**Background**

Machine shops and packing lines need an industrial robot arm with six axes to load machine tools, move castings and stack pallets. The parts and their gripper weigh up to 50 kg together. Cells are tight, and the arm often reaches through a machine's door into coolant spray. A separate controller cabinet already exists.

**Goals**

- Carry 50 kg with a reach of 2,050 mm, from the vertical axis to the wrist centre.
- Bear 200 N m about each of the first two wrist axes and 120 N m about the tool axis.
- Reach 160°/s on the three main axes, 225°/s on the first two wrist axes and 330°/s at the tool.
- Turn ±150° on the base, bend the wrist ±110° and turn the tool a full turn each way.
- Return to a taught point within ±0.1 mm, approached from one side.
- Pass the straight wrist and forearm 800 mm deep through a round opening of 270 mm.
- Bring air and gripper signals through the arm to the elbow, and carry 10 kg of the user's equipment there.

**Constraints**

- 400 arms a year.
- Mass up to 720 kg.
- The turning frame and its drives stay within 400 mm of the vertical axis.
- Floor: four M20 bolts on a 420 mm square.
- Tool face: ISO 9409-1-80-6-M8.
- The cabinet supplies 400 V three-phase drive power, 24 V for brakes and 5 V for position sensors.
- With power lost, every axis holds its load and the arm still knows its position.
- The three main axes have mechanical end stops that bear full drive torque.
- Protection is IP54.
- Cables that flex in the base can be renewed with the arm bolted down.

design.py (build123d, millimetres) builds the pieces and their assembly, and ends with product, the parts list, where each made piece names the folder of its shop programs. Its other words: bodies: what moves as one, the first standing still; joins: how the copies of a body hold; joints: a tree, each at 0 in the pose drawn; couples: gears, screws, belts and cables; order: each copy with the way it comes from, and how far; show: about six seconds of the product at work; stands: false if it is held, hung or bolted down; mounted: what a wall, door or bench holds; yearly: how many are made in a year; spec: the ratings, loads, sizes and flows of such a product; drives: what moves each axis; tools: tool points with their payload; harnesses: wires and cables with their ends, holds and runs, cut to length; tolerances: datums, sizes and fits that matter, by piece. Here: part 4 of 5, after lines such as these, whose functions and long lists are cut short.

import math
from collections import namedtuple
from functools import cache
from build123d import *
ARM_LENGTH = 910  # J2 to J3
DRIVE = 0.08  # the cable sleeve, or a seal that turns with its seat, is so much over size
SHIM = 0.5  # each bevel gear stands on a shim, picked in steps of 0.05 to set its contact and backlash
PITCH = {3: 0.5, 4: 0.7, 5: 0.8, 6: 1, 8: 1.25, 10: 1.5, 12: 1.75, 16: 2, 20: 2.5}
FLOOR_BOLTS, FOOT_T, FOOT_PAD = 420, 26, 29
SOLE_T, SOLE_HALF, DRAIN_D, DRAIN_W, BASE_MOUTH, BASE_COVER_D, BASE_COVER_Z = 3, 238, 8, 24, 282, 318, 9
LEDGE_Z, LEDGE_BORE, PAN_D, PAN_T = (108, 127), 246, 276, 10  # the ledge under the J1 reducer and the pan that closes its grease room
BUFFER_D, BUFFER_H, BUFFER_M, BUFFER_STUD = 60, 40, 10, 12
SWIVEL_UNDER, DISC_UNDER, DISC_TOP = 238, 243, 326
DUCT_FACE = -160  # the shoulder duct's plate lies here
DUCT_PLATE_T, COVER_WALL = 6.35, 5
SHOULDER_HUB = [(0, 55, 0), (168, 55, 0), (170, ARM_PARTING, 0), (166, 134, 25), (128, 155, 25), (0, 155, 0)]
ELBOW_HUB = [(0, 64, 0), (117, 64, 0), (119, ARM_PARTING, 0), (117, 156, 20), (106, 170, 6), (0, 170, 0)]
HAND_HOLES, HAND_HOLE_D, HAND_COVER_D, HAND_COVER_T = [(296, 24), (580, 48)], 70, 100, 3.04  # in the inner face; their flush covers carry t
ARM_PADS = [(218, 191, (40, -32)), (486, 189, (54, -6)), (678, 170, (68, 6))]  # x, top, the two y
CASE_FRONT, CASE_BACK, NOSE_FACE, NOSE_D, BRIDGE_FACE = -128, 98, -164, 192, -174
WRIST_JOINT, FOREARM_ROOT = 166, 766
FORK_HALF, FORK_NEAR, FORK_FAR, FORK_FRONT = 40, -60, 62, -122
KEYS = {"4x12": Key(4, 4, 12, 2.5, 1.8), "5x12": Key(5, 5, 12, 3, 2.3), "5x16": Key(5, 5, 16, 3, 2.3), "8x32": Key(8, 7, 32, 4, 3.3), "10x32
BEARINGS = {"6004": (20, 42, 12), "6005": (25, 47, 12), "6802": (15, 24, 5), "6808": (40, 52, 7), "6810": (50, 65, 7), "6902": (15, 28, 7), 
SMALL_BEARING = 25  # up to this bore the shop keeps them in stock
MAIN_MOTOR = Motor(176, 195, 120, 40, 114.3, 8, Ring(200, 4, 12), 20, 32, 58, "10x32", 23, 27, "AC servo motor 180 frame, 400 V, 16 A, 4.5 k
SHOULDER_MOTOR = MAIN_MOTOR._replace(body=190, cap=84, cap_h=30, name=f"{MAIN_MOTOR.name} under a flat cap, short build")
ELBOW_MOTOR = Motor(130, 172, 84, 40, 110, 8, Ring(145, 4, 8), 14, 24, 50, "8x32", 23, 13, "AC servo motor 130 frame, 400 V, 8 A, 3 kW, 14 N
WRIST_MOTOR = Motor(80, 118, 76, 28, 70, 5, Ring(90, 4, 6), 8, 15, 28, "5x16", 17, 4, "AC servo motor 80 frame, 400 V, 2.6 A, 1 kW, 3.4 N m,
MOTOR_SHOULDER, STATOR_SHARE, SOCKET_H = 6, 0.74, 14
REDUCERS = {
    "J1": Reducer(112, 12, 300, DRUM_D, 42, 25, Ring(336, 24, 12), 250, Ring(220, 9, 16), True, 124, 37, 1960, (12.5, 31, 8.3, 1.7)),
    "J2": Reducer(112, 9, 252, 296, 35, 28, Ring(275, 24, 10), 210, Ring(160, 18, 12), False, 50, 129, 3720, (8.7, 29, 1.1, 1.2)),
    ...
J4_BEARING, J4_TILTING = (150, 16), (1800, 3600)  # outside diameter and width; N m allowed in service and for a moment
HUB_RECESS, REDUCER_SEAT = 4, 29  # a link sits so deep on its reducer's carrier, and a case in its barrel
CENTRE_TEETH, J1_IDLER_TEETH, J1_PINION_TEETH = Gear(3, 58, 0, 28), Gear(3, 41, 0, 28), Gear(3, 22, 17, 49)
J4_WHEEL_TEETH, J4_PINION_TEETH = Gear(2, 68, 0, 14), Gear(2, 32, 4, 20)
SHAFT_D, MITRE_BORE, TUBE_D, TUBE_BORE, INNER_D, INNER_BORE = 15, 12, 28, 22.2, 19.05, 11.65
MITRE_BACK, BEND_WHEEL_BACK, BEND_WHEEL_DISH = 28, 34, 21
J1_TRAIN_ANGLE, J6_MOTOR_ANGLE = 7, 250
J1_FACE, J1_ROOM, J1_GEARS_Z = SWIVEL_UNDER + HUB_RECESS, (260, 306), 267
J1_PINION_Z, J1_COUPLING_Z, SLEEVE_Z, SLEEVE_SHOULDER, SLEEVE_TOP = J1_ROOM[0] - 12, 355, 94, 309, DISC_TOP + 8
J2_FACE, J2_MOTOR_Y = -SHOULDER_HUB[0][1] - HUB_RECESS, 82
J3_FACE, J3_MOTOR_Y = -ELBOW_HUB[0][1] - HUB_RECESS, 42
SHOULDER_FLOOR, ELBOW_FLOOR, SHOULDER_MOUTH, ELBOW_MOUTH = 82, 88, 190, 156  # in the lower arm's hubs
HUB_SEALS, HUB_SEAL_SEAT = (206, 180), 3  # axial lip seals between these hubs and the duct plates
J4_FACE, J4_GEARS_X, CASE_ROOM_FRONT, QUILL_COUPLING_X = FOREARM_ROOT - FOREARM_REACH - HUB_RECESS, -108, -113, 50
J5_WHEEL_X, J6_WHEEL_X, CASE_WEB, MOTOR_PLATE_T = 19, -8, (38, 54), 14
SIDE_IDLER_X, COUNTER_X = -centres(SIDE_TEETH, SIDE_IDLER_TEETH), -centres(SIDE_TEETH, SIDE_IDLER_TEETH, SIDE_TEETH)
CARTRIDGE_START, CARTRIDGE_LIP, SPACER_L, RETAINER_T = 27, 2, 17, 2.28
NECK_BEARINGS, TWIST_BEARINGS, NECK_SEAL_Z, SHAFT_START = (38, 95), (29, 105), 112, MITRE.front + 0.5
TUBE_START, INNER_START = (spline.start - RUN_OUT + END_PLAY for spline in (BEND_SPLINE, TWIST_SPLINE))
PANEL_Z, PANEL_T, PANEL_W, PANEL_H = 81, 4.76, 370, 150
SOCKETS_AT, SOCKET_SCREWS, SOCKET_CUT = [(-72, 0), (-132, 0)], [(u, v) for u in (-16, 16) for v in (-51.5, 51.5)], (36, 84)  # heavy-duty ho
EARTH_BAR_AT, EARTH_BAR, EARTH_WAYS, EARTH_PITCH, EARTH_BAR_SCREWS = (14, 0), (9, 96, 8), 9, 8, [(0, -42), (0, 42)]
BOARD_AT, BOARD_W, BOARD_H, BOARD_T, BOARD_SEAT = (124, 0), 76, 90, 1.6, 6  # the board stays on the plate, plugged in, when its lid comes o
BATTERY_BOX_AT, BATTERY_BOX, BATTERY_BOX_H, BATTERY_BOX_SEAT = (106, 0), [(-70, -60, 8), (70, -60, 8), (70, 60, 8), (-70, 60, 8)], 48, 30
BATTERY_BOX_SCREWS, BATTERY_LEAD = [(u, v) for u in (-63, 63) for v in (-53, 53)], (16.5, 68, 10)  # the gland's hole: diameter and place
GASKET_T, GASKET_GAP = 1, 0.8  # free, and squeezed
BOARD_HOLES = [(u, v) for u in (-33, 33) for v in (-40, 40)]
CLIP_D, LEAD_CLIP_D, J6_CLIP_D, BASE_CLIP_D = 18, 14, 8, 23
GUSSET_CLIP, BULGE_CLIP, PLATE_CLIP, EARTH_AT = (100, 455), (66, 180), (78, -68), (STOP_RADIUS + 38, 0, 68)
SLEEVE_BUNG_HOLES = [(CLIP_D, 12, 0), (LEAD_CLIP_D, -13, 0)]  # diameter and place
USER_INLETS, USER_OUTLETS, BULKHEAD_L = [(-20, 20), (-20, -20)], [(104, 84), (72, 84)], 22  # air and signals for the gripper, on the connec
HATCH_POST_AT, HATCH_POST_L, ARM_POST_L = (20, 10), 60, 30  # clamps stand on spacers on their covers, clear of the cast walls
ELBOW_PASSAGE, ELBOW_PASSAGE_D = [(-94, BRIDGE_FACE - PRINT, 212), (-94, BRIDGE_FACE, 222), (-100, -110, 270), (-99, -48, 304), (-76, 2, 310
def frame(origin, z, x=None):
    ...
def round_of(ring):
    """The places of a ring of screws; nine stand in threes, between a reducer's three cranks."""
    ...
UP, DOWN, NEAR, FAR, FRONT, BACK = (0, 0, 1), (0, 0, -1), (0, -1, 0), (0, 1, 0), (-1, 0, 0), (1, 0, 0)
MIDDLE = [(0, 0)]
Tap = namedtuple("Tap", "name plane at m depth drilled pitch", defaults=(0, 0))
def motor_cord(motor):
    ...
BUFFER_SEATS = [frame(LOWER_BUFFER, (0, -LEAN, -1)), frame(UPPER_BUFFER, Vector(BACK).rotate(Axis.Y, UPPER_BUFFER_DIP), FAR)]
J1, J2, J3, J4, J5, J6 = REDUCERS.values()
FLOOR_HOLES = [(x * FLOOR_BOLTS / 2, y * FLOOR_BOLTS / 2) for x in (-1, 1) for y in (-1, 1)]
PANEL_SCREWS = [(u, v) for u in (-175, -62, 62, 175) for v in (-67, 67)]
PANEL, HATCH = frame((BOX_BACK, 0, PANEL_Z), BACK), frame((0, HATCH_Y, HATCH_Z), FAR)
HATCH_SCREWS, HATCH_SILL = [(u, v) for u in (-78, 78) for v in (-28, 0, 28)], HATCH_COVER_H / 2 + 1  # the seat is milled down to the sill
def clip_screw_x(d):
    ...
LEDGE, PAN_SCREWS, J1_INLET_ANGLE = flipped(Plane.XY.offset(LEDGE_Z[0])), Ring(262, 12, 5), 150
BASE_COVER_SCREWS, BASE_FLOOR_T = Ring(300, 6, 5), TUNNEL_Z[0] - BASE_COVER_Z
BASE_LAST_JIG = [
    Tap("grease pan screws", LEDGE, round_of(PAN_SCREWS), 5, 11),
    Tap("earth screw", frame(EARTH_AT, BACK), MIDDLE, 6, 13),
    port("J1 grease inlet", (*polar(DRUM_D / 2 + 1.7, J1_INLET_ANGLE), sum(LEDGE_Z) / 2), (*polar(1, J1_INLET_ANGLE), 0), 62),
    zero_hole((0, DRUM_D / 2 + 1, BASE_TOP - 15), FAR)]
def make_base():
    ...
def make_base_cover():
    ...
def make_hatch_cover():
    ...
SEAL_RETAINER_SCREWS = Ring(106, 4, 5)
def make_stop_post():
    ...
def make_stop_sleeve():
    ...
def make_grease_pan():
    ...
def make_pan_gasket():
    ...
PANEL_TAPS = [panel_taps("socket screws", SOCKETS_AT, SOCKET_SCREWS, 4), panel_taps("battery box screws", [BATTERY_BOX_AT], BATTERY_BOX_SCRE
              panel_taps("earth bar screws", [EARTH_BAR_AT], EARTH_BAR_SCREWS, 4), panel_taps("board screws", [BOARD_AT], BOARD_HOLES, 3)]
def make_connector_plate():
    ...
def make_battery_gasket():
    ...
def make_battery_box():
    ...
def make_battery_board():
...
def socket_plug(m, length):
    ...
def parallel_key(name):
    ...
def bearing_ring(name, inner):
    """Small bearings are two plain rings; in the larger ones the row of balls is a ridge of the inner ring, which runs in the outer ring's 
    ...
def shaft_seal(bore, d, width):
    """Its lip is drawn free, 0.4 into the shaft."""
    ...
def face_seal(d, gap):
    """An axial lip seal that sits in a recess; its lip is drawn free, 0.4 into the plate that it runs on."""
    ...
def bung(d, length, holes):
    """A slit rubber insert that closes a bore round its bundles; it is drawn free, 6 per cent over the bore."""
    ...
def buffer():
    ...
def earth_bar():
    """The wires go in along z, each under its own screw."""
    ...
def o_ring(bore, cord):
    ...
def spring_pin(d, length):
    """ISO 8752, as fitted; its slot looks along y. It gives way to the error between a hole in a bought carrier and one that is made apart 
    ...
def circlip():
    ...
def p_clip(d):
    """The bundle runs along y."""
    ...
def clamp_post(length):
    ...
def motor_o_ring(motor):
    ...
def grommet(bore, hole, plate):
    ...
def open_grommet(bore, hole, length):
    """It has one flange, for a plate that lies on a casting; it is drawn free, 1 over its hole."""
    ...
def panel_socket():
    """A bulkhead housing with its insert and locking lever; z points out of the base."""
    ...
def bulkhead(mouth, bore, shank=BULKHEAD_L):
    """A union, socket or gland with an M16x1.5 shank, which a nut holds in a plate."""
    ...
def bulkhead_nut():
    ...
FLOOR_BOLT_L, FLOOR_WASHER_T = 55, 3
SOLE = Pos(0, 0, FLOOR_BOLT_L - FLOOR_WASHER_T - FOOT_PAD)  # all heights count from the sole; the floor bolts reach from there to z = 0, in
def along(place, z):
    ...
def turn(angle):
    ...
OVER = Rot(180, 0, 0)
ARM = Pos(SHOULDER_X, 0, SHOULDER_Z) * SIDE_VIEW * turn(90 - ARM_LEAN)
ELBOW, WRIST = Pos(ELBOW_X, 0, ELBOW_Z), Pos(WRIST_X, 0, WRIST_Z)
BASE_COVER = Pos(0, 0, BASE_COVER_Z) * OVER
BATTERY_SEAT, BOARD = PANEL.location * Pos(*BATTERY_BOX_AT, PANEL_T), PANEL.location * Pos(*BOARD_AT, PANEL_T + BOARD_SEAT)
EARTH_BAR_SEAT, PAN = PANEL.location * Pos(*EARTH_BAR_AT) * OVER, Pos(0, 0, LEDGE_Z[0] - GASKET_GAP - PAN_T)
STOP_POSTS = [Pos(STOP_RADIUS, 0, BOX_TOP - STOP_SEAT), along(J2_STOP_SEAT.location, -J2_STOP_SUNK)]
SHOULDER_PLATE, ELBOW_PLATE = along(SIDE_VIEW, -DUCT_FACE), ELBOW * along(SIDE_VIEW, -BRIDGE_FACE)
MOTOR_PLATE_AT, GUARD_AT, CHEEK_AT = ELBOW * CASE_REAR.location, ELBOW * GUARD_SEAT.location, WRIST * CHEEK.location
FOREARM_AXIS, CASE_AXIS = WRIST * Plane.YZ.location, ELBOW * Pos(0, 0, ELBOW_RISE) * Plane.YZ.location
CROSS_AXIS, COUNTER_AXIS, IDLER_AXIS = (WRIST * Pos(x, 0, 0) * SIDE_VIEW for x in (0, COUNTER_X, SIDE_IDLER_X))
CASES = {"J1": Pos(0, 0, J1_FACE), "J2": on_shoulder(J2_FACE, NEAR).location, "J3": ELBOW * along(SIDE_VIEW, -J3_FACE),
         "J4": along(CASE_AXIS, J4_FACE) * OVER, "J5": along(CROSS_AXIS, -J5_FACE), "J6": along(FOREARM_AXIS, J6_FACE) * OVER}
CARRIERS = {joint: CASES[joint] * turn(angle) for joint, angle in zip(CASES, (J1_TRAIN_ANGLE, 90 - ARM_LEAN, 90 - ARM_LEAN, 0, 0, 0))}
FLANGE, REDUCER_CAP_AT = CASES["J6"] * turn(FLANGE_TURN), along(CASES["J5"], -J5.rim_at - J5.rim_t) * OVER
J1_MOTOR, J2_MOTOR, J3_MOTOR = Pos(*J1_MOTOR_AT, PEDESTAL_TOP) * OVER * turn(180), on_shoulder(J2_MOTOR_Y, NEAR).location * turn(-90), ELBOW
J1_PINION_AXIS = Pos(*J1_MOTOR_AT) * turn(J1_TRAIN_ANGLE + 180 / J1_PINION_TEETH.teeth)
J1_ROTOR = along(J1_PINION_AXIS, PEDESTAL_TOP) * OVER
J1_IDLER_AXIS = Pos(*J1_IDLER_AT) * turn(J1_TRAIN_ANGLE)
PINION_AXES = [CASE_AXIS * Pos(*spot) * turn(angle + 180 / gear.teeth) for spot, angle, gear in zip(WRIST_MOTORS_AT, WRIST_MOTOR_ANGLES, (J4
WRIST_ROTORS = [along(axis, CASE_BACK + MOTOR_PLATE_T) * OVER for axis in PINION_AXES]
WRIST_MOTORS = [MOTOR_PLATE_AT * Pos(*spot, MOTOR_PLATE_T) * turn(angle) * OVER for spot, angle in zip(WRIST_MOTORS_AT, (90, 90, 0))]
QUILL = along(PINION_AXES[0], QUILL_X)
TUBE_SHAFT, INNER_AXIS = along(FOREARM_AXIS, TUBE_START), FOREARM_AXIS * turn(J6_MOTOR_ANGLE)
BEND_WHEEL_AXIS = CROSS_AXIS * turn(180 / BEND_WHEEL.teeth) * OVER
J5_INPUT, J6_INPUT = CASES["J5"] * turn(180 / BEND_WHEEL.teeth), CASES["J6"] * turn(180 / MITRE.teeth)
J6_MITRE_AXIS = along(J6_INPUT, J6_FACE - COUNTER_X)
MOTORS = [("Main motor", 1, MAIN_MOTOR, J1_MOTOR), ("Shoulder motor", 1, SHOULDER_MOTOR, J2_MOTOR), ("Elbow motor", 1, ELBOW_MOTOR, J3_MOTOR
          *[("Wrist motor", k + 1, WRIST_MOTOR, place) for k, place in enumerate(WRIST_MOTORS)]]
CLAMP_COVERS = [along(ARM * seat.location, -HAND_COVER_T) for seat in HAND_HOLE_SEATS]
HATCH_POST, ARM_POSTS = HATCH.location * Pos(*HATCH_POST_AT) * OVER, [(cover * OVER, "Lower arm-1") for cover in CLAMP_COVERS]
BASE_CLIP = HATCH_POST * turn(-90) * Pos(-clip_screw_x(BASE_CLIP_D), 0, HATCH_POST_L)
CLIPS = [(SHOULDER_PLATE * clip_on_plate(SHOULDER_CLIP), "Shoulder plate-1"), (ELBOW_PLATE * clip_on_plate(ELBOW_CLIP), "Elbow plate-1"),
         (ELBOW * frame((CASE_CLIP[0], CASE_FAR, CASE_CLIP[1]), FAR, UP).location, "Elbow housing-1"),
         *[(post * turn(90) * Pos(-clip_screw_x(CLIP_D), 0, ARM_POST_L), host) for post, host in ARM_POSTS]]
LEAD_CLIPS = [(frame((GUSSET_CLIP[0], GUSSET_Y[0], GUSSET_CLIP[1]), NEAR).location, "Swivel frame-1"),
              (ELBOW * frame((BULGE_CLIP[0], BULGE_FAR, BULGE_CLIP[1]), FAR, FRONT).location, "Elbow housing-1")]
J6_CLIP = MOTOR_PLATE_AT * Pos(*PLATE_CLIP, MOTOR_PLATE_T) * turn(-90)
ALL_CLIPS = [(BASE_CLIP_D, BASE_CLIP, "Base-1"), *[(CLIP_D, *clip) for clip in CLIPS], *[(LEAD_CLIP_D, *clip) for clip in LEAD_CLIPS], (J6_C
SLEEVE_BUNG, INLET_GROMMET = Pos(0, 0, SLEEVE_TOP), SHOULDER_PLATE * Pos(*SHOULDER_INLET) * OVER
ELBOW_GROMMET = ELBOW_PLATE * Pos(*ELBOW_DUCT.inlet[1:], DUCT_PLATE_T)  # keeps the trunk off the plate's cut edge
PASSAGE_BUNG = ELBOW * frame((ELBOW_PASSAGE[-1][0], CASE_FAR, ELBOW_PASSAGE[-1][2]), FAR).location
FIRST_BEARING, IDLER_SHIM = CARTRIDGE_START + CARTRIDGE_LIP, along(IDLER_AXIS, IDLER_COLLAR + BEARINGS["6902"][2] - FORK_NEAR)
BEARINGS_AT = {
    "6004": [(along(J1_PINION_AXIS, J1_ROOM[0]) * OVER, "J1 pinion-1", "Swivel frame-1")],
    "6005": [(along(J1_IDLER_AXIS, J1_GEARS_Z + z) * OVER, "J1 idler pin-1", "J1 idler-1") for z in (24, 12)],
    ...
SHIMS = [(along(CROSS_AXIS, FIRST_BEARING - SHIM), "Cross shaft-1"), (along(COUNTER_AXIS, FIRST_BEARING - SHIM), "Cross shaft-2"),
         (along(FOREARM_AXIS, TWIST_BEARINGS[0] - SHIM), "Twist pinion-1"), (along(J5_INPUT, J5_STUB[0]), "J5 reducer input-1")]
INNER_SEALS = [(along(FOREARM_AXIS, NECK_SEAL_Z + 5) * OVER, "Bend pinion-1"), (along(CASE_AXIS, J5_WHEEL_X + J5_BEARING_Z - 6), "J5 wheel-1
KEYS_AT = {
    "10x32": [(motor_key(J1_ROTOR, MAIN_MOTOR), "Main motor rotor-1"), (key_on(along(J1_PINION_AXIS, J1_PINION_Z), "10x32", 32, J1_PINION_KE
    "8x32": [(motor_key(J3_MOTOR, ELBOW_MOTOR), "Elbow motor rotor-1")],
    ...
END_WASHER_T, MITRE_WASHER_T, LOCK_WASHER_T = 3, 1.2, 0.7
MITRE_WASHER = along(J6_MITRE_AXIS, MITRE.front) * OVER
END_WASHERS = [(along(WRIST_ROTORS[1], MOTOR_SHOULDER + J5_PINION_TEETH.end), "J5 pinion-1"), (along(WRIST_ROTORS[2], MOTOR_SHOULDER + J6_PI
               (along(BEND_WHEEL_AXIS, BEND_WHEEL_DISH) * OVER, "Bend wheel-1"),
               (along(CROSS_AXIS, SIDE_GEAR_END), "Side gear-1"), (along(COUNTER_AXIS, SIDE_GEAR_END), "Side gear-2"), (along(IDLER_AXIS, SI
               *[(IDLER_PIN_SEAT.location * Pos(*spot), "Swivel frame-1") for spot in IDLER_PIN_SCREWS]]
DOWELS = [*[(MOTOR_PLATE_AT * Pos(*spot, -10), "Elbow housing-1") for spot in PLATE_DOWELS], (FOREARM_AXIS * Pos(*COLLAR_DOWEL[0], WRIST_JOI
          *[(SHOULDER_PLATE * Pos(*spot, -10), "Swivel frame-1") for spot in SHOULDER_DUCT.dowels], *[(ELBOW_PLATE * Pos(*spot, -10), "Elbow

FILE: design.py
CARRIER_PINS = [(CASES["J5"] * Pos(*spot, 10) * turn(angle) * OVER, "Wrist body-1") for spot, angle in zip(J5_DOWELS, J5_DOWEL_ANGLES)]  # their slots lie along the load
WRIST_WASHERS = [(WRIST * seat.location, "Forearm-1") for seat in COLLAR_SEATS]
BOARD_SPACERS = [(BOARD * Pos(*spot, -BOARD_SEAT), "Connector plate-1") for spot in BOARD_HOLES]
PAD_PLUGS = [(ARM * Pos(x, y, top), "Lower arm-1") for x, top, pair in ARM_PADS for y in pair] + [(ELBOW * seat.location, "Elbow housing-1") for seat in BRIDGE_THREADS]
AIR_UNIONS, USER_SOCKETS = ([(PANEL.location * Pos(*inlet, PANEL_T), "Connector plate-1"), (MOTOR_PLATE_AT * Pos(*outlet) * OVER, "Motor plate-1")] for inlet, outlet in zip(USER_INLETS, USER_OUTLETS))
BULKHEAD_NUTS = [(along(place, -wall) * OVER, host) for pair in (AIR_UNIONS, USER_SOCKETS) for (place, host), wall in zip(pair, (PANEL_T, MOTOR_PLATE_T))]
LOCK_WASHERS = [(frame(EARTH_AT, BACK).location, "Base-1"), (ARM * Pos(*ARM_EARTH_AT, SHOULDER_FLOOR), "Lower arm-1")]
MOTOR_O_RINGS = {kind: [(along(place, 0.4 * motor_cord(motor)), f"{name} stator-{copy}") for name, copy, motor, place in MOTORS if name == kind] for kind, *_ in MOTORS}
MOUTH_GROMMETS = [(SHOULDER_PLATE * Pos(*SHOULDER_DUCT.mouth[1:]), "Shoulder plate-1"), (ELBOW_PLATE, "Elbow plate-1")]
GLAND = PANEL.location * Pos(*BATTERY_LEAD[1:]) * OVER
BULKHEAD_NUTS += [(along(GLAND, -PANEL_T) * OVER, "Connector plate-1")]
FLOOR_WASHERS = [(Pos(*spot, FOOT_PAD), "Base-1") for spot in FLOOR_HOLES]
PORTED = [(BASE_LAST_JIG, Pos(), "Base-1"), (SWIVEL_CUTS + SWIVEL_JIG, Pos(), "Swivel frame-1"), (ARM_JIG, ARM, "Lower arm-1"), (ELBOW_CUTS + ELBOW_JIG, ELBOW, "Elbow housing-1"),
          (WRIST_JIG, WRIST, "Wrist body-1"), (REDUCER_CAP_CUTS, REDUCER_CAP_AT, "Reducer cap-1"), (GEAR_COVER_PORTS, along(CHEEK_AT, GASKET_GAP), "Gear cover-1"),
          (FORK_CUTS, WRIST, "Tilting housing-1"), (TOOL_FLANGE_JIG, FLANGE, "Tool flange-1")]
PORTS = [(cut, place * cut.plane.location, host) for cuts, place, host in PORTED for cut in cuts if isinstance(cut, Tap) and cut.pitch]
GREASE_PLUGS, BLANKING_PLUGS = ([(place, host) for cut, place, host in PORTS if cut.m == m] for m in (10, 16))

Screws = namedtuple("Screws", "standard m length at")


def caps(m, length, place, spots, host, standard="ISO4762"):
    return Screws(standard, m, length, [(place * Pos(*spot), host) for spot in spots])


def case_screws(joint, length):
    reducer = REDUCERS[joint]
    return caps(reducer.rim_screws.m, length, along(CASES[joint], -reducer.rim_at), round_of(reducer.rim_screws), f"{joint} reducer case-1")


def through_screws(joint):
    reducer = REDUCERS[joint]
    return caps(reducer.hub_screws.m, CARRIER_SCREW_L[reducer], along(CARRIERS[joint], -carrier_grip(reducer)) * OVER, round_of(reducer.hub_screws), f"{joint} reducer carrier-1")


def motor_screws(k, length):
    name, copy, motor, place = MOTORS[k]
    return caps(motor.screws.m, length, along(place, -motor.flange) * OVER, round_of(motor.screws), f"{name} stator-{copy}")


SCREWS = {
    "Floor bolt": caps(20, FLOOR_BOLT_L, Pos(0, 0, FOOT_PAD + FLOOR_WASHER_T), FLOOR_HOLES, "Base-1"),
    "Grease pan screw": caps(5, 20, PAN * OVER, round_of(PAN_SCREWS), "Base-1"),
    "Seal retainer screw": caps(5, 10, along(PAN * OVER, RETAINER_T), round_of(SEAL_RETAINER_SCREWS), "Base-1", "ISO7380"),
    "Hatch cover screw": caps(6, 16, along(HATCH.location, PANEL_T), HATCH_SCREWS, "Base-1"),
    "Clamp cover screw": Screws("ISO7380", 5, 10, [(cover * Pos(*spot, HAND_COVER_T), "Lower arm-1") for cover in CLAMP_COVERS for spot in round_of(HAND_COVER_SCREWS)]),
    "Spacer screw": Screws("ISO7380", 6, 16, [(along(HATCH_POST * OVER, PANEL_T), "Base-1"), *[(along(cover, HAND_COVER_T), "Lower arm-1") for cover in CLAMP_COVERS]]),
    "Earth bar screw": caps(4, 12, along(EARTH_BAR_SEAT, EARTH_BAR[2]), EARTH_BAR_SCREWS, "Base-1"),
    "Connector plate screw": caps(6, 12, along(PANEL.location, PANEL_T), PANEL_SCREWS, "Base-1"),
    "Socket screw": caps(4, 8, along(PANEL.location, PANEL_T + 4), PANEL_TAPS[0].at, "Base-1"),
    "Battery box screw": caps(4, 35, along(BATTERY_SEAT, GASKET_GAP + BATTERY_BOX_SEAT), BATTERY_BOX_SCREWS, "Base-1"),
    "Board screw": caps(3, 12, along(BOARD, BOARD_T), BOARD_HOLES, "Base-1"),
    "Clip screw": Screws("ISO4762", 6, 8, [(place * Pos(clip_screw_x(d), 0, 1.8), host) for d, place, host in ALL_CLIPS]),
    "Base cover screw": caps(5, 12, along(BASE_COVER, RETAINER_T), round_of(BASE_COVER_SCREWS), "Base-1"),
    "Earth screw": Screws("ISO4762", 6, 10, [(along(place, LOCK_WASHER_T), host) for place, host in LOCK_WASHERS]),
    "J1 case screw": case_screws("J1", 45),
    "J1 carrier screw": through_screws("J1"),
    "Centre gear screw": caps(6, 35, Pos(0, 0, J1_GEARS_Z + CENTRE_TEETH.end) * turn(J1_TRAIN_ANGLE), round_of(CENTRE_SCREWS), "Centre gear-1"),
    "Blanking screw": caps(8, 8, DISC_FACE.location, LEG_THREADS, "Swivel frame-1"),
    "Motor guard screw": caps(5, 12, along(GUARD_AT, RETAINER_T), GUARD_SCREWS, "Motor guard-1", "ISO7380"),
    "J2 case screw": case_screws("J2", 45),
    "J2 carrier screw": caps(12, 45, along(ARM, SHOULDER_FLOOR), round_of(J2.hub_screws), "Lower arm-1"),
    "J2 input screw": caps(8, INPUT_SCREW_L[J2], along(J2_MOTOR, input_screw_z(J2, SHOULDER_MOTOR, 0)), MIDDLE, "J2 reducer input-1"),
    "J3 case screw": case_screws("J3", 35),
    "J3 carrier screw": caps(10, 35, ARM * Pos(ARM_LENGTH, 0, ELBOW_FLOOR), round_of(J3.hub_screws), "Lower arm-1"),
    "J3 input screw": caps(8, INPUT_SCREW_L[J3], along(J3_MOTOR, input_screw_z(J3, ELBOW_MOTOR, 0)), MIDDLE, "J3 reducer input-1"),
    "J4 case screw": case_screws("J4", 35),
    "J4 carrier screw": through_screws("J4"),
    "J4 wheel screw": caps(5, 20, along(CASE_AXIS, J4_GEARS_X + J4_WHEEL_TEETH.end), round_of(J4_WHEEL_SCREWS), "J4 wheel-1"),
    "J5 case screw": caps(5, 45, along(REDUCER_CAP_AT, 7), round_of(J5.rim_screws), "J5 reducer case-1"),
    "J5 carrier screw": through_screws("J5"),
    "J6 case screw": case_screws("J6", 30),
    "Flange screw": caps(6, 16, along(FLANGE, FLANGE_SEAT), round_of(J6.hub_screws), "Tool flange-1"),
    **{f"J{k + 1} motor screw": motor_screws(k, length) for k, length in enumerate((40, 35, 25, 16, 16, 16))},
    "Motor plate screw": caps(6, 25, along(MOTOR_PLATE_AT, MOTOR_PLATE_T), PLATE_SCREWS, "Motor plate-1"),
    "Shoulder plate screw": caps(8, 20, along(SHOULDER_PLATE, DUCT_PLATE_T), SHOULDER_DUCT.mounts, "Shoulder plate-1"),
    "Shoulder cover screw": caps(6, 30, along(SHOULDER_PLATE, DUCT_PLATE_T + SHOULDER_DUCT.seat), SHOULDER_DUCT.screws, "Shoulder plate-1"),
    "Elbow plate screw": caps(8, 20, along(ELBOW_PLATE, DUCT_PLATE_T), ELBOW_DUCT.mounts, "Elbow plate-1"),
    "Elbow cover screw": caps(6, 65, along(ELBOW_PLATE, DUCT_PLATE_T + ELBOW_DUCT.seat), ELBOW_DUCT.screws, "Elbow plate-1"),

    "Wrist screw": Screws("ISO4762", 10, 50, [(along(place, COLLAR_WASHER_T), host) for place, host in WRIST_WASHERS]),
    "Idler foot screw": caps(4, 16, CHEEK_AT * Pos(SIDE_IDLER_X, 0, IDLER_FOOT_T), IDLER_FOOT_SCREWS, "Side idler pin-1"),
    "Mitre screw": caps(5, 12, along(MITRE_WASHER, MITRE_WASHER_T), MIDDLE, "Mitre gear-1", "ISO7380"),
    "Trunnion screw": caps(4, 35, along(CHEEK_AT, RETAINER_T), round_of(TRUNNION_SCREWS), "Trunnion-1"),
    "Cartridge screw": caps(4, 12, CHEEK_AT * Pos(COUNTER_X, 0, RETAINER_T), round_of(CARTRIDGE_SCREWS), "Cartridge-1"),
    "Gear cover screw": caps(4, 30, along(CHEEK_AT, GASKET_GAP + GEAR_COVER_SEAT), GEAR_COVER_SCREWS, "Gear cover-1"),
    "End screw": Screws("ISO7380", 6, 12, [(along(place, END_WASHER_T), host) for place, host in END_WASHERS[1:]]),
    "Long end screw": Screws("ISO7380", 6, 35, [(along(place, END_WASHER_T), host) for place, host in END_WASHERS[:1]])}


def screws(name):
    return fitted(screw(*SCREWS[name][:3]), SCREWS[name].at)


def fitted(part, places):
    return [SOLE * place * part for place, *_ in places]


def copies(part, *places):
    return [SOLE * place * part for place in places]


def main_bearings(joint):
    return copies(make_reducer_bearing(REDUCERS[joint]), *[along(CASES[joint], z) for z in reducer_inside(REDUCERS[joint])[3]])


def output_seal(joint):
    return SOLE * along(CASES[joint], -REDUCERS[joint].step) * OVER * make_reducer_seal(REDUCERS[joint])


def case_o_ring(joint):
    return SOLE * along(CASES[joint], reducer_o_ring(REDUCERS[joint])[2]) * o_ring(*reducer_o_ring(REDUCERS[joint])[:2])


if __name__ == "__main__":
    assembly = Compound(children=[
        SOLE * make_base(),  # Base-1
        SOLE * BASE_COVER * make_base_cover(),  # Base cover-1
        SOLE * HATCH.location * make_hatch_cover(),  # Hatch cover-1
        *copies(make_stop_post(), *STOP_POSTS),  # Stop post
        *copies(make_stop_sleeve(), *STOP_POSTS),  # Stop sleeve
        SOLE * PAN * make_grease_pan(),  # Grease pan-1
        SOLE * along(PAN, PAN_T) * make_pan_gasket(),  # Pan gasket-1
        SOLE * PAN * OVER * make_seal_retainer(),  # Seal retainer-1
        SOLE * PANEL.location * make_connector_plate(),  # Connector plate-1
        SOLE * BATTERY_SEAT * make_battery_gasket(),  # Battery gasket-1
        SOLE * along(BATTERY_SEAT, GASKET_GAP) * make_battery_box(),  # Battery box-1
        SOLE * BOARD * make_battery_board(),  # Battery board-1
        SOLE * make_swivel_frame(),  # Swivel frame-1
        SOLE * Pos(0, 0, SLEEVE_Z) * make_cable_sleeve(),  # Cable sleeve-1
        SOLE * Pos(0, 0, J1_GEARS_Z) * turn(J1_TRAIN_ANGLE) * make_centre_gear(),  # Centre gear-1
        SOLE * along(J1_IDLER_AXIS, J1_GEARS_Z) * make_j1_idler(),  # J1 idler-1
        SOLE * along(J1_IDLER_AXIS, SWIVEL_UNDER) * make_j1_idler_pin(),  # J1 idler pin-1
        SOLE * along(J1_IDLER_AXIS, J1_GEARS_Z + 24) * make_idler_spacer(),  # Idler spacer-1
        SOLE * along(J1_PINION_AXIS, J1_PINION_Z) * make_j1_pinion(),  # J1 pinion-1
        SOLE * along(J1_PINION_AXIS, J1_COUPLING_Z) * make_j1_coupling(),  # J1 coupling-1
        SOLE * SHOULDER_PLATE * make_shoulder_plate(),  # Shoulder plate-1
        SOLE * along(SHOULDER_PLATE, DUCT_PLATE_T) * make_shoulder_cover(),  # Shoulder cover-1
        SOLE * ARM * make_lower_arm(),  # Lower arm-1
        *copies(make_clamp_cover(), *CLAMP_COVERS),  # Clamp cover
        SOLE * ELBOW * make_elbow_housing(),  # Elbow housing-1
        SOLE * ELBOW_PLATE * make_elbow_plate(),  # Elbow plate-1
        SOLE * along(ELBOW_PLATE, DUCT_PLATE_T) * make_elbow_cover(),  # Elbow cover-1
        SOLE * MOTOR_PLATE_AT * make_motor_plate(),  # Motor plate-1
        SOLE * GUARD_AT * make_motor_guard(),  # Motor guard-1
        SOLE * along(CASE_AXIS, J4_GEARS_X) * make_j4_wheel(),  # J4 wheel-1
        SOLE * along(PINION_AXES[0], CASE_ROOM_FRONT) * make_j4_pinion(),  # J4 pinion-1
        SOLE * QUILL * make_quill_shaft(),  # Quill shaft-1
        SOLE * along(PINION_AXES[0], QUILL_COUPLING_X) * make_quill_coupling(),  # Quill coupling-1
        SOLE * along(CASE_AXIS, J5_WHEEL_X) * make_j5_wheel(),  # J5 wheel-1
        SOLE * along(WRIST_ROTORS[1], MOTOR_SHOULDER) * make_j5_pinion(),  # J5 pinion-1
        SOLE * along(CASE_AXIS, J6_WHEEL_X) * turn(J6_MOTOR_ANGLE) * make_j6_wheel(),  # J6 wheel-1
        SOLE * along(WRIST_ROTORS[2], MOTOR_SHOULDER) * make_j6_pinion(),  # J6 pinion-1
        SOLE * WRIST * make_forearm(),  # Forearm-1
        SOLE * TUBE_SHAFT * make_tube_shaft(),  # Tube shaft-1
        SOLE * along(INNER_AXIS, INNER_START) * make_inner_shaft(),  # Inner shaft-1
        SOLE * WRIST * make_wrist_body(),  # Wrist body-1
        SOLE * along(FOREARM_AXIS, CIRCLIP_GROOVE[1]) * make_centring_sleeve(),  # Centring sleeve-1
        SOLE * FOREARM_AXIS * make_bend_pinion(),  # Bend pinion-1
        SOLE * BEND_WHEEL_AXIS * make_bend_wheel(),  # Bend wheel-1
        SOLE * INNER_AXIS * make_twist_pinion(),  # Twist pinion-1
        SOLE * J6_MITRE_AXIS * make_mitre_gear(),  # Mitre gear-1
        *copies(make_cross_shaft(), CROSS_AXIS, COUNTER_AXIS),  # Cross shaft
        SOLE * along(CROSS_AXIS, CARTRIDGE_START) * make_trunnion(),  # Trunnion-1
        SOLE * along(COUNTER_AXIS, CARTRIDGE_START) * make_cartridge(),  # Cartridge-1
        *copies(make_inner_spacer(), along(CROSS_AXIS, FIRST_BEARING + 7), along(COUNTER_AXIS, FIRST_BEARING + 7)),  # Inner spacer
        *copies(make_outer_spacer(), along(CROSS_AXIS, FIRST_BEARING + 7), along(COUNTER_AXIS, FIRST_BEARING + 7)),  # Outer spacer
        SOLE * CHEEK_AT * make_trunnion_retainer(),  # Trunnion retainer-1
        SOLE * CHEEK_AT * Pos(COUNTER_X, 0) * make_cartridge_retainer(),  # Cartridge retainer-1
        *copies(make_side_gear(), CHEEK_AT, CHEEK_AT * Pos(COUNTER_X, 0)),  # Side gear
        SOLE * along(IDLER_SHIM, -IDLER_SEAT) * make_side_idler(),  # Side idler-1
        SOLE * CHEEK_AT * Pos(SIDE_IDLER_X, 0) * make_side_idler_pin(),  # Side idler pin-1
        SOLE * WRIST * make_tilting_housing(),  # Tilting housing-1
        SOLE * CHEEK_AT * make_gear_gasket(),  # Gear gasket-1
        SOLE * along(CHEEK_AT, GASKET_GAP) * make_gear_cover(),  # Gear cover-1
        SOLE * REDUCER_CAP_AT * make_reducer_cap(),  # Reducer cap-1
        SOLE * FLANGE * make_tool_flange(),  # Tool flange-1
        SOLE * PANEL.location * Pos(*SOCKETS_AT[0], PANEL_T) * panel_socket(),  # Panel socket-1
        SOLE * PANEL.location * Pos(*SOCKETS_AT[1], PANEL_T) * panel_socket(),  # Signal socket-1
        SOLE * EARTH_BAR_SEAT * earth_bar(),  # Earth bar-1
        *fitted(tube(3.2, 6, 0, BOARD_SEAT), BOARD_SPACERS),  # Board spacer
        *copies(buffer(), *[ELBOW * seat.location for seat in BUFFER_SEATS]),  # Elbow buffer
        SOLE * GLAND * bulkhead(mouth=5, bore=5, shank=11),  # Cable gland-1
        SOLE * INLET_GROMMET * bung(SHOULDER_DUCT.inlet[0], 8, [(CLIP_D, 0, 0)]),  # Inlet grommet-1
        SOLE * SLEEVE_BUNG * bung(SLEEVE_BORE, 12, SLEEVE_BUNG_HOLES),  # Sleeve bung-1
        SOLE * PASSAGE_BUNG * bung(ELBOW_PASSAGE_D, 10, [(CLIP_D, 0, 0)]),  # Passage bung-1
        SOLE * ELBOW_GROMMET * open_grommet(30, ELBOW_DUCT.inlet[0], 6),  # Elbow grommet-1
        SOLE * along(BASE_COVER, RETAINER_T) * bung(DRAIN_D, 3, [(0.8, 0, 0)]),  # Drain plug-1
        SOLE * along(ARM, SHOULDER_HUB[-1][1] - HUB_SEAL_SEAT) * face_seal(HUB_SEALS[0], -DUCT_FACE - SHOULDER_HUB[-1][1]),  # Shoulder hub seal-1
        SOLE * ARM * Pos(ARM_LENGTH, 0, ELBOW_HUB[-1][1] - HUB_SEAL_SEAT) * face_seal(HUB_SEALS[1], -BRIDGE_FACE - ELBOW_HUB[-1][1]),  # Elbow hub seal-1
        *fitted(grommet(ELBOW_MOUTH - 4, ELBOW_MOUTH, DUCT_PLATE_T), MOUTH_GROMMETS),  # Mouth grommet
        *fitted(motor_o_ring(MAIN_MOTOR), MOTOR_O_RINGS["Main motor"]),  # Main motor O-ring
        *fitted(motor_o_ring(SHOULDER_MOTOR), MOTOR_O_RINGS["Shoulder motor"]),  # Shoulder motor O-ring
        *fitted(motor_o_ring(ELBOW_MOTOR), MOTOR_O_RINGS["Elbow motor"]),  # Elbow motor O-ring
        *fitted(motor_o_ring(WRIST_MOTOR), MOTOR_O_RINGS["Wrist motor"]),  # Wrist motor O-ring
        SOLE * along(FOREARM_AXIS, FOREARM_ROOT - HUB_RECESS - 7) * shaft_seal(TUBE_D, 52, 7),  # Tube seal-1
        SOLE * along(FOREARM_AXIS, NECK_SEAL_Z + 7) * OVER * shaft_seal(TUBE_D, 47, 7),  # Neck seal-1
        *fitted(shaft_seal(SHAFT_D, 24 + DRIVE, 5), INNER_SEALS),  # Inner seal
        SOLE * along(J1_IDLER_AXIS, SWIVEL_UNDER + IDLER_PIN_GROOVE[1] + IDLER_PIN_GROOVE[2] / 2) * o_ring(IDLER_PIN_GROOVE[0], 2),  # Idler pin O-ring-1
        *fitted(tube(SHAFT_D + 0.1, 21, 0, SHIM), SHIMS),  # Bevel shim
        SOLE * along(FOREARM_AXIS, NECK_BEARINGS[1] - SHIM) * tube(45, 54.9, 0, SHIM),  # Neck shim-1
        SOLE * along(J6_MITRE_AXIS, MITRE_BACK) * tube(MITRE_BORE + 0.1, 18, 0, SHIM),  # Mitre shim-1
        SOLE * IDLER_SHIM * tube(SHAFT_D + 0.1, 21, 0, IDLER_RIB),  # Idler shim-1
        SOLE * MITRE_WASHER * tube(5.3, 15, 0, MITRE_WASHER_T),  # Mitre washer-1
        SOLE * FLANGE * Pos(*FLANGE_DOWEL, -6) * spring_pin(5, 12),  # Flange dowel-1
        *fitted(socket_plug(8, 8), PAD_PLUGS),  # Pad plug
        *fitted(bulkhead(mouth=6, bore=4), AIR_UNIONS),  # Air union
        *fitted(bulkhead(mouth=11, bore=0), USER_SOCKETS),  # User socket
        *fitted(bulkhead_nut(), BULKHEAD_NUTS),  # Bulkhead nut
        *fitted(tube(21, 37, 0, FLOOR_WASHER_T), FLOOR_WASHERS),  # Floor washer
        *fitted(tube(6.4, 11, 0, LOCK_WASHER_T), LOCK_WASHERS),  # Earth lock washer
        *fitted(tube(10.5, 20, 0, COLLAR_WASHER_T), WRIST_WASHERS),  # Wrist washer
        SOLE * HATCH_POST * clamp_post(HATCH_POST_L),  # Hatch spacer-1
        *fitted(clamp_post(ARM_POST_L), ARM_POSTS),  # Clamp spacer
        SOLE * BASE_CLIP * p_clip(BASE_CLIP_D),  # Base clip-1
        *fitted(p_clip(LEAD_CLIP_D), LEAD_CLIPS),  # Motor lead clip
        SOLE * J6_CLIP * p_clip(J6_CLIP_D),  # J6 lead clip-1
        *fitted(p_clip(CLIP_D), CLIPS),  # Harness clip
        *fitted(tube(6.4, 18, 0, END_WASHER_T), END_WASHERS),  # End washer
        *fitted(tube(0, 6, 0, 20), DOWELS),  # Dowel
        *fitted(spring_pin(6, 20), CARRIER_PINS),  # Carrier pin
        *fitted(socket_plug(10, 8), GREASE_PLUGS),  # Grease plug
        *fitted(socket_plug(16, 14), BLANKING_PLUGS),  # Blanking plug
        SOLE * along(FOREARM_AXIS, CIRCLIP_GROOVE[1]) * circlip(),  # Circlip-1
        SOLE * PAN * shaft_seal(70, 90, PAN_T),  # Sleeve seal-1
        SOLE * along(CROSS_AXIS, FORK_HALF + 1) * shaft_seal(50, 65, 8),  # Trunnion seal-1
        SOLE * CARRIERS["J1"] * make_hollow_input(J1, 76, 30 - J1.length, J1_INPUT_END, CENTRE_SCREWS),  # J1 reducer input-1
        SOLE * CASES["J2"] * turn(-90) * make_input_gear(J2, SHOULDER_MOTOR, J2_FACE - J2_MOTOR_Y),  # J2 reducer input-1
        SOLE * CASES["J3"] * turn(-90) * make_input_gear(J3, ELBOW_MOTOR, J3_FACE - J3_MOTOR_Y),  # J3 reducer input-1
        SOLE * CASES["J4"] * make_hollow_input(J4, 32, -6, J4_INPUT_END, J4_WHEEL_SCREWS),  # J4 reducer input-1
        SOLE * J5_INPUT * make_input_shaft(J5, -J5.length - 3, *J5_STUB, SHAFT_D, "5x12", 6),  # J5 reducer input-1
        SOLE * J6_INPUT * make_input_shaft(J6, -5, *J6_STUB, MITRE_BORE, "4x12", 5),  # J6 reducer input-1
        SOLE * CASES["J1"] * make_reducer_case(J1),  # J1 reducer case-1
        SOLE * CARRIERS["J1"] * make_reducer_carrier(J1),  # J1 reducer carrier-1
        *main_bearings("J1"),  # J1 reducer main bearing
        output_seal("J1"),  # J1 reducer seal-1
        case_o_ring("J1"),  # J1 O-ring-1
        SOLE * CASES["J2"] * make_reducer_case(J2),  # J2 reducer case-1
        SOLE * CARRIERS["J2"] * make_reducer_carrier(J2),  # J2 reducer carrier-1
        *main_bearings("J2"),  # J2 reducer main bearing
        output_seal("J2"),  # J2 reducer seal-1
        case_o_ring("J2"),  # J2 O-ring-1
        SOLE * CASES["J3"] * make_reducer_case(J3),  # J3 reducer case-1
        SOLE * CARRIERS["J3"] * make_reducer_carrier(J3),  # J3 reducer carrier-1
        *main_bearings("J3"),  # J3 reducer main bearing
        output_seal("J3"),  # J3 reducer seal-1
        case_o_ring("J3"),  # J3 O-ring-1
        SOLE * CASES["J4"] * make_reducer_case(J4),  # J4 reducer case-1
        SOLE * CARRIERS["J4"] * make_reducer_carrier(J4),  # J4 reducer carrier-1
        *main_bearings("J4"),  # J4 reducer main bearing
        output_seal("J4"),  # J4 reducer seal-1
        case_o_ring("J4"),  # J4 O-ring-1
        SOLE * CASES["J5"] * make_reducer_case(J5),  # J5 reducer case-1
        SOLE * CARRIERS["J5"] * make_reducer_carrier(J5),  # J5 reducer carrier-1
        *main_bearings("J5"),  # J5 reducer main bearing
        output_seal("J5"),  # J5 reducer seal-1
        case_o_ring("J5"),  # J5 O-ring-1
        SOLE * CASES["J6"] * make_reducer_case(J6),  # J6 reducer case-1
        SOLE * CARRIERS["J6"] * make_reducer_carrier(J6),  # J6 reducer carrier-1
        *main_bearings("J6"),  # J6 reducer main bearing
        output_seal("J6"),  # J6 reducer seal-1
        case_o_ring("J6"),  # J6 O-ring-1
        SOLE * J1_MOTOR * make_motor_stator(MAIN_MOTOR),  # Main motor stator-1
        SOLE * J1_ROTOR * make_motor_rotor(MAIN_MOTOR),  # Main motor rotor-1
        SOLE * J1_MOTOR * make_motor_brake(MAIN_MOTOR),  # Main motor brake-1
        SOLE * J1_MOTOR * make_motor_encoder(MAIN_MOTOR),  # Main motor encoder-1
        SOLE * J2_MOTOR * make_motor_stator(SHOULDER_MOTOR),  # Shoulder motor stator-1
        SOLE * J2_MOTOR * make_motor_rotor(SHOULDER_MOTOR),  # Shoulder motor rotor-1
        SOLE * J2_MOTOR * make_motor_brake(SHOULDER_MOTOR),  # Shoulder motor brake-1
        SOLE * J2_MOTOR * make_motor_encoder(SHOULDER_MOTOR),  # Shoulder motor encoder-1
        SOLE * J3_MOTOR * make_motor_stator(ELBOW_MOTOR),  # Elbow motor stator-1
        SOLE * J3_MOTOR * make_motor_rotor(ELBOW_MOTOR),  # Elbow motor rotor-1
        SOLE * J3_MOTOR * make_motor_brake(ELBOW_MOTOR),  # Elbow motor brake-1
        SOLE * J3_MOTOR * make_motor_encoder(ELBOW_MOTOR),  # Elbow motor encoder-1
        *copies(make_motor_stator(WRIST_MOTOR), *WRIST_MOTORS),  # Wrist motor stator
        *copies(make_motor_rotor(WRIST_MOTOR), *WRIST_ROTORS),  # Wrist motor rotor
        *copies(make_motor_brake(WRIST_MOTOR), *WRIST_MOTORS),  # Wrist motor brake
        *copies(make_motor_encoder(WRIST_MOTOR), *WRIST_MOTORS),  # Wrist motor encoder
        *fitted(bearing_ring("6004", inner=True), BEARINGS_AT["6004"]),  # Bearing 6004 inner ring
        *fitted(bearing_ring("6004", inner=False), BEARINGS_AT["6004"]),  # Bearing 6004 outer ring
        *fitted(bearing_ring("6005", inner=True), BEARINGS_AT["6005"]),  # Bearing 6005 inner ring
        *fitted(bearing_ring("6005", inner=False), BEARINGS_AT["6005"]),  # Bearing 6005 outer ring
        *fitted(bearing_ring("6802", inner=True), BEARINGS_AT["6802"]),  # Bearing 6802 inner ring
        *fitted(bearing_ring("6802", inner=False), BEARINGS_AT["6802"]),  # Bearing 6802 outer ring
        *fitted(bearing_ring("6808", inner=True), BEARINGS_AT["6808"]),  # Bearing 6808 inner ring
        *fitted(bearing_ring("6808", inner=False), BEARINGS_AT["6808"]),  # Bearing 6808 outer ring
        *fitted(bearing_ring("6907", inner=True), BEARINGS_AT["6907"]),  # Bearing 6907 inner ring

        *fitted(bearing_ring("6907", inner=False), BEARINGS_AT["6907"]),  # Bearing 6907 outer ring
        *fitted(bearing_ring("6810", inner=True), BEARINGS_AT["6810"]),  # Bearing 6810 inner ring
        *fitted(bearing_ring("6810", inner=False), BEARINGS_AT["6810"]),  # Bearing 6810 outer ring
        *fitted(bearing_ring("6902", inner=True), BEARINGS_AT["6902"]),  # Bearing 6902 inner ring
        *fitted(bearing_ring("6902", inner=False), BEARINGS_AT["6902"]),  # Bearing 6902 outer ring
        *fitted(parallel_key("10x32"), KEYS_AT["10x32"]),  # Key 10x32
        *fitted(parallel_key("8x32"), KEYS_AT["8x32"]),  # Key 8x32
        *fitted(parallel_key("4x12"), KEYS_AT["4x12"]),  # Key 4x12
        *fitted(parallel_key("5x12"), KEYS_AT["5x12"]),  # Key 5x12
        *fitted(parallel_key("5x16"), KEYS_AT["5x16"]),  # Key 5x16
        *screws("Floor bolt"),  # Floor bolt
        *screws("Grease pan screw"),  # Grease pan screw
        *screws("Seal retainer screw"),  # Seal retainer screw
        *screws("Hatch cover screw"),  # Hatch cover screw
        *screws("Clamp cover screw"),  # Clamp cover screw
        *screws("Spacer screw"),  # Spacer screw
        *screws("Earth bar screw"),  # Earth bar screw
        *screws("Connector plate screw"),  # Connector plate screw
        *screws("Socket screw"),  # Socket screw
        *screws("Battery box screw"),  # Battery box screw
        *screws("Board screw"),  # Board screw
        *screws("Clip screw"),  # Clip screw
        *screws("Base cover screw"),  # Base cover screw
        *screws("Earth screw"),  # Earth screw
        *screws("J1 case screw"),  # J1 case screw
        *screws("J1 carrier screw"),  # J1 carrier screw
        *screws("Centre gear screw"),  # Centre gear screw
        *screws("Blanking screw"),  # Blanking screw
        *screws("Motor guard screw"),  # Motor guard screw
        *screws("J2 case screw"),  # J2 case screw
        *screws("J2 carrier screw"),  # J2 carrier screw
        *screws("J2 input screw"),  # J2 input screw
        *screws("J3 case screw"),  # J3 case screw
        *screws("J3 carrier screw"),  # J3 carrier screw
        *screws("J3 input screw"),  # J3 input screw
        *screws("J4 case screw"),  # J4 case screw
        *screws("J4 carrier screw"),  # J4 carrier screw
        *screws("J4 wheel screw"),  # J4 wheel screw
        *screws("J5 case screw"),  # J5 case screw
        *screws("J5 carrier screw"),  # J5 carrier screw
        *screws("J6 case screw"),  # J6 case screw
        *screws("Flange screw"),  # Flange screw
        *screws("J1 motor screw"),  # J1 motor screw
        *screws("J2 motor screw"),  # J2 motor screw
        *screws("J3 motor screw"),  # J3 motor screw
        *screws("J4 motor screw"),  # J4 motor screw
        *screws("J5 motor screw"),  # J5 motor screw
        *screws("J6 motor screw"),  # J6 motor screw
        *screws("Motor plate screw"),  # Motor plate screw
        *screws("Shoulder plate screw"),  # Shoulder plate screw
        *screws("Shoulder cover screw"),  # Shoulder cover screw
        *screws("Elbow plate screw"),  # Elbow plate screw
        *screws("Elbow cover screw"),  # Elbow cover screw
        *screws("Wrist screw"),  # Wrist screw
        *screws("Idler foot screw"),  # Idler foot screw
        *screws("Mitre screw"),  # Mitre screw
        *screws("Trunnion screw"),  # Trunnion screw
        *screws("Cartridge screw"),  # Cartridge screw
        *screws("Gear cover screw"),  # Gear cover screw
        *screws("End screw"),  # End screw
        *screws("Long end screw"),  # Long end screw
    ])


# ---------------------------------------------------------------- the product
IVORY = "#e6e1d0 paint"
# The foundry delivers the four aluminium links in T6 (yield 165 MPa or more); the screws that carry the payload have 1.9 d of thread or more in them.
GEAR_STEEL, CAST_ALUMINIUM = "case-hardening steel 16MnCr5", "aluminium A356"
MADE = [
    ("cast iron", IVORY, "Base, Swivel frame"),
    ("ductile iron", IVORY, "Lower arm"),
    (CAST_ALUMINIUM, IVORY, "Elbow housing, Forearm, Wrist body, Tilting housing, Shoulder cover, Elbow cover, Gear cover, Battery box"),
    ("rubber NBR", "black rubber", "Battery gasket, Gear gasket, Pan gasket"),
    ("TPU", "black plastic", "Stop sleeve"),
    ("structural steel S355", "blackened steel", "Stop post"),
    ("aluminium 6061-T6", IVORY, "Motor plate, Reducer cap, Grease pan"),
    ("mild steel S235", IVORY, "Base cover, Hatch cover, Clamp cover, Connector plate, Shoulder plate, Elbow plate, Motor guard"),
    ("mild steel S235", "blackened steel", "Trunnion retainer, Cartridge retainer, Seal retainer"),
    ("steel C45", "blackened steel", "Tool flange, Cable sleeve, Trunnion"),
    ("steel C45", "bright steel", "J1 idler pin, Idler spacer, Quill coupling, Cartridge, Inner spacer, Outer spacer, Centring sleeve, Side idler pin"),
    ("alloy steel 42CrMo4", "bright steel", "J1 coupling, Inner shaft"),
    ("alloy steel 42CrMo4", "ground steel", "Quill shaft, Tube shaft"),
    (GEAR_STEEL, "ground steel", "Centre gear, J1 idler, J1 pinion, J4 wheel, J4 pinion, J5 wheel, J5 pinion, J6 wheel, J6 pinion, Bend pinion, Bend wheel, Twist pinion, Mitre gear, Cross shaft, Side gear, Side idler")]
SMALL_PARTS = {**{name: row.at for name, row in SCREWS.items()}, **{f"Key {name}": at for name, at in KEYS_AT.items()}, "End washer": END_WASHERS, "Dowel": DOWELS, "Carrier pin": CARRIER_PINS,
               "Grease plug": GREASE_PLUGS, "Blanking plug": BLANKING_PLUGS, "Pad plug": PAD_PLUGS, "Harness clip": CLIPS, "Motor lead clip": LEAD_CLIPS,
               "Bevel shim": SHIMS, "Inner seal": INNER_SEALS, "Board spacer": BOARD_SPACERS, "Clamp spacer": ARM_POSTS, "Wrist washer": WRIST_WASHERS,
               "Air union": AIR_UNIONS, "User socket": USER_SOCKETS, "Bulkhead nut": BULKHEAD_NUTS, "Floor washer": FLOOR_WASHERS, "Earth lock washer": LOCK_WASHERS,
               "Mouth grommet": MOUTH_GROMMETS, **{f"{name} O-ring": at for name, at in MOTOR_O_RINGS.items()},
               **{f"Bearing {name} {ring} ring": [(row[0], row[k]) for row in at] for name, at in BEARINGS_AT.items() for k, ring in ((1, "inner"), (2, "outer"))}}


def tapped(m, spots, start, end):
    return [{"male": False, "d": m, "pitch": PITCH[m], "from": [x, y, start], "to": [x, y, end]} for x, y in spots]


def bought(name, material, finish, grams, threads=None):
    return {"bought": name, "material": material, "finish": finish, "grams": round(grams, 1), **({"threads": threads} if threads else {})}


def list_pieces():
    pieces = {name: {"folder": name.lower().replace(" ", "_"), "material": material, "finish": finish} for material, finish, names in MADE for name in names.split(", ")}
    pieces["Battery board"] = {"folder": "battery_board", "material": "FR4", "finish": "green plastic"}
    for name, _, motor, _ in MOTORS:
        pieces[f"{name} stator"] = bought(motor.name, "steel", IVORY, 580 * motor.kg)
        pieces[f"{name} rotor"] = bought(motor.name, "steel", "bright steel", 250 * motor.kg, tapped(end_screw(motor), MIDDLE, motor.reach, motor.reach - 18))
        pieces[f"{name} brake"] = bought(motor.name, "steel", IVORY, 145 * motor.kg)
        pieces[f"{name} encoder"] = bought(motor.name, "aluminium", IVORY, 25 * motor.kg)
        pieces[f"{name} O-ring"] = {"bought": f"ORING {motor.pilot:g}x{motor_cord(motor):g}", "material": "rubber NBR"}
    input_threads = {"J1": tapped(6, round_of(CENTRE_SCREWS), J1_INPUT_END, J1_INPUT_END - 14), "J4": tapped(5, round_of(J4_WHEEL_SCREWS), J4_INPUT_END, J4_INPUT_END + 14),
                     "J5": tapped(6, MIDDLE, J5_STUB[1], J5_STUB[1] - 14), "J6": tapped(5, MIDDLE, J6_STUB[1], J6_STUB[1] + 14)}
    for joint, reducer in REDUCERS.items():
        bearings = "tapered roller main bearings for a tilting moment of {} N m, {} momentary".format(*J4_TILTING) if reducer is J4 else "angular main bearings"
        unit = f"two-stage cycloidal reducer {reducer.rim} mm, {reducer.ratio} to 1, {reducer.torque} N m, sealed, on {bearings}"
        m, (case, carrier, shaft, bearing) = reducer.hub_screws.m, (1000 * kg for kg in reducer.kg)
        pieces[f"{joint} reducer case"] = bought(unit, "steel", "blackened steel" if joint in ("J2", "J3") else IVORY, case)
        pieces[f"{joint} reducer carrier"] = bought(unit, "steel", "blackened steel", carrier, not reducer.through and tapped(m, round_of(reducer.hub_screws), 0, -2.25 * m))
        pieces[f"{joint} reducer input"] = bought(unit, "steel", "ground steel", shaft, input_threads.get(joint))
        pieces[f"{joint} reducer main bearing"] = bought(unit, "bearing steel", "ground steel", bearing)
        pieces[f"{joint} reducer seal"] = bought(unit, "rubber FKM", "black rubber", 0.07 * bearing)
        pieces[f"{joint} O-ring"] = {"bought": "ORING {:g}x{:g}".format(*reducer_o_ring(reducer)), "material": "rubber NBR"}
    for name, (bore, d, width) in BEARINGS.items():
        ring = {"bought": f"BEARING {name}"} if bore <= SMALL_BEARING else bought(f"ball bearing {name} C3, {bore} x {d} x {width}", "bearing steel", "ground steel", 0.002 * (d**2 - bore**2) * width)
        pieces[f"Bearing {name} inner ring"] = pieces[f"Bearing {name} outer ring"] = ring
    for name, key in KEYS.items():
        pieces[f"Key {name}"] = bought(f"parallel key DIN6885 A {key.w} x {key.h} x {key.length}, steel C45", "steel C45", "bright steel", 0.0073 * key.w * key.h * key.length)
    for name, row in SCREWS.items():
        painted = "cover" in name or name in ("J4 case screw", "J5 case screw", "J6 case screw", "Wrist screw", "Battery box screw", "Blanking screw", "Motor guard screw")
        pieces[name] = {"bought": f"{row.standard} M{row.m}x{row.length}", "finish": IVORY if painted else "blackened steel"}
    for name, m, pitch, finish, grams in (("Grease plug", 10, 1, IVORY, 4), ("Blanking plug", 16, 1.5, "blackened steel", 17)):
        pieces[name] = bought(f"sealant-coated socket plug M{m}x{pitch}, {m - 2} long", "steel", finish, grams,
                              [{"male": True, "d": m, "pitch": pitch, "from": [0, 0, 0], "to": [0, 0, 2 - m]}])
    shank = {"male": True, "d": 16, "pitch": 1.5, "from": [0, 0, 0], "to": [0, 0, -BULKHEAD_L]}
    return pieces | {
        "Air union": bought("push-in bulkhead union for 6 mm hose, M16x1.5, 10 bar", "brass", "chrome", 45, [shank]),
        "User socket": bought("M12 panel socket, 4 pins, A-coded, M16x1.5 shank", "brass", "chrome", 30, [shank]),
        "Bulkhead nut": bought("lock nut M16x1.5, 20 across flats", "brass", "chrome", 7.4, [shank | {"male": False, "to": [0, 0, 6]}]),
        "Floor washer": {"bought": "ISO7089 M20", "finish": "blackened steel"},
        "Wrist washer": bought("hardened washer 10.5 x 20 x 2, 300 HV", "steel C45", IVORY, 3.6),
        **{name: bought(f"hexagon spacer M6 x {length}, 13 across flats, tapped through", "steel", "zinc steel", 0.95 * length, tapped(6, MIDDLE, 0, length))
           for name, length in (("Hatch spacer", HATCH_POST_L), ("Clamp spacer", ARM_POST_L))},
        "Panel socket": bought("heavy-duty bulkhead socket, size 16B, modular: 6 crimp contacts of 40 A, 24 of 16 A and a leading PE contact, 500 V, keyed", "aluminium", "grey paint", 260),
        "Signal socket": bought("heavy-duty bulkhead socket, size 16B, 40 gilt crimp contacts, 10 A, 250 V, keyed", "aluminium", "grey paint", 230),
        "Earth bar": bought("earth bar, 9 screw terminals to 10 mm2", "brass", "brass", 54),
        "Board spacer": bought("round spacer 3.2 x 6 x 6", "brass", "chrome", 1),
        "Elbow buffer": bought(f"polyurethane stop buffer {BUFFER_D} x {BUFFER_H}, 95 Shore A, on a steel plate with a stud M{BUFFER_M} x {BUFFER_STUD}", "TPU", "#d9d2b8 plastic", 185,
                               [{"male": True, "d": BUFFER_M, "pitch": PITCH[BUFFER_M], "from": [0, 0, 0], "to": [0, 0, -BUFFER_STUD]}]),
        "Cable gland": bought("cable gland M16x1.5 for 3 to 5 mm, IP68", "brass", "chrome", 24, [shank | {"to": [0, 0, -11]}]),
        "Inlet grommet": bought(f"slit cable sealing grommet for a hole of 50, one way of {CLIP_D}, IP54", "rubber NBR", "black rubber", 21),
        "Sleeve bung": bought(f"slit cable sealing grommet for a bore of 56, ways of {CLIP_D} and {LEAD_CLIP_D}, IP54", "rubber NBR", "black rubber", 35),
        "Passage bung": bought(f"slit cable sealing grommet for a bore of 32, one way of {CLIP_D}, IP54", "rubber NBR", "black rubber", 8),
        "Elbow grommet": bought("slit open grommet with one flange, for a hole of 38, bore 30", "rubber NBR", "black rubber", 5),
        "Drain plug": bought("push-in condensate drain plug for a hole of 8, IP54", "rubber NBR", "black rubber", 0.5),
        **{f"{name} hub seal": bought(f"axial lip seal {d - 14} x {d}, nbr", "rubber NBR", "black rubber", 0.12 * d) for name, d in zip(("Shoulder", "Elbow"), HUB_SEALS)},
        "Mouth grommet": bought("rubber edge strip, closed to a grommet for a hole of 156", "rubber NBR", "black rubber", 15),
        "Tube seal": bought("rotary shaft seal 28 x 52 x 7, type A, nbr", "rubber NBR", "black rubber", 20),
        "Neck seal": bought("rotary shaft seal 28 x 47 x 7, type A, nbr", "rubber NBR", "black rubber", 13),
        "Inner seal": bought("rotary shaft seal 15 x 24 x 5, type A, nbr", "rubber NBR", "black rubber", 2.5),
        "Idler pin O-ring": {"bought": f"ORING {IDLER_PIN_GROOVE[0]:g}x2", "material": "rubber NBR"},
        **{name: bought(f"shim ring DIN 988, {size}, 0.3 to 0.7 thick as picked", "spring steel", "bright steel", grams)
           for name, size, grams in (("Bevel shim", "15 x 21", 0.7), ("Mitre shim", "12 x 18", 0.6), ("Neck shim", "45 x 55", 3.1))},
        "Idler shim": bought(f"shim ring DIN 988, 15 x 21 x {IDLER_RIB}", "spring steel", "bright steel", 1.3),
        "Mitre washer": bought("large washer ISO 7093, 5.3 x 15 x 1.2, 300 HV", "steel C45", "blackened steel", 1.5),
        **{name: bought(f"slotted spring pin ISO 8752 {size}, heavy duty", "spring steel", "blackened spring steel", grams)
           for name, size, grams in (("Flange dowel", "5 x 12", 1.1), ("Carrier pin", "6 x 20", 2.6))},
        "Pad plug": {"bought": "ISO4026 M8x8", "finish": IVORY},
        **{name: bought(f"cushioned steel loop clamp for a harness of {d} mm", "zinc steel", "zinc steel", 3 + d / 2)
           for name, d in (("Base clip", BASE_CLIP_D), ("Harness clip", CLIP_D), ("Motor lead clip", LEAD_CLIP_D), ("J6 lead clip", J6_CLIP_D))},
        "End washer": bought("hardened heavy washer 6.4 x 18 x 3", "steel C45", "blackened steel", 5.2),
        "Earth lock washer": bought("serrated lock washer DIN 6798 A 6.4", "spring steel", "zinc steel", 0.35),
        "Dowel": {"bought": "ISO2338 6x20"},
        "Circlip": bought("shaft circlip DIN 471 35 x 1.5, groove 33 x 1.6", "spring steel", "blackened spring steel", 4.1),
        "Sleeve seal": bought("rotary shaft seal 70 x 90 x 10, type A, nbr", "rubber NBR", "black rubber", 55),
        "Trunnion seal": bought("rotary shaft seal 50 x 65 x 8, type A, nbr", "rubber NBR", "black rubber", 24)}


def case_parts(joint):
    return [f"{joint} reducer {part}" for part in ("case-1", "main bearing-1", "main bearing-2", "seal-1")]


def reducer_parts(joint):
    return case_parts(joint) + [f"{joint} reducer carrier-1", f"{joint} reducer input-1"]


def motor_parts(k, parts=("stator", "brake", "encoder")):
    return [f"{MOTORS[k][0]} {part}-{MOTORS[k][1]}" for part in parts]
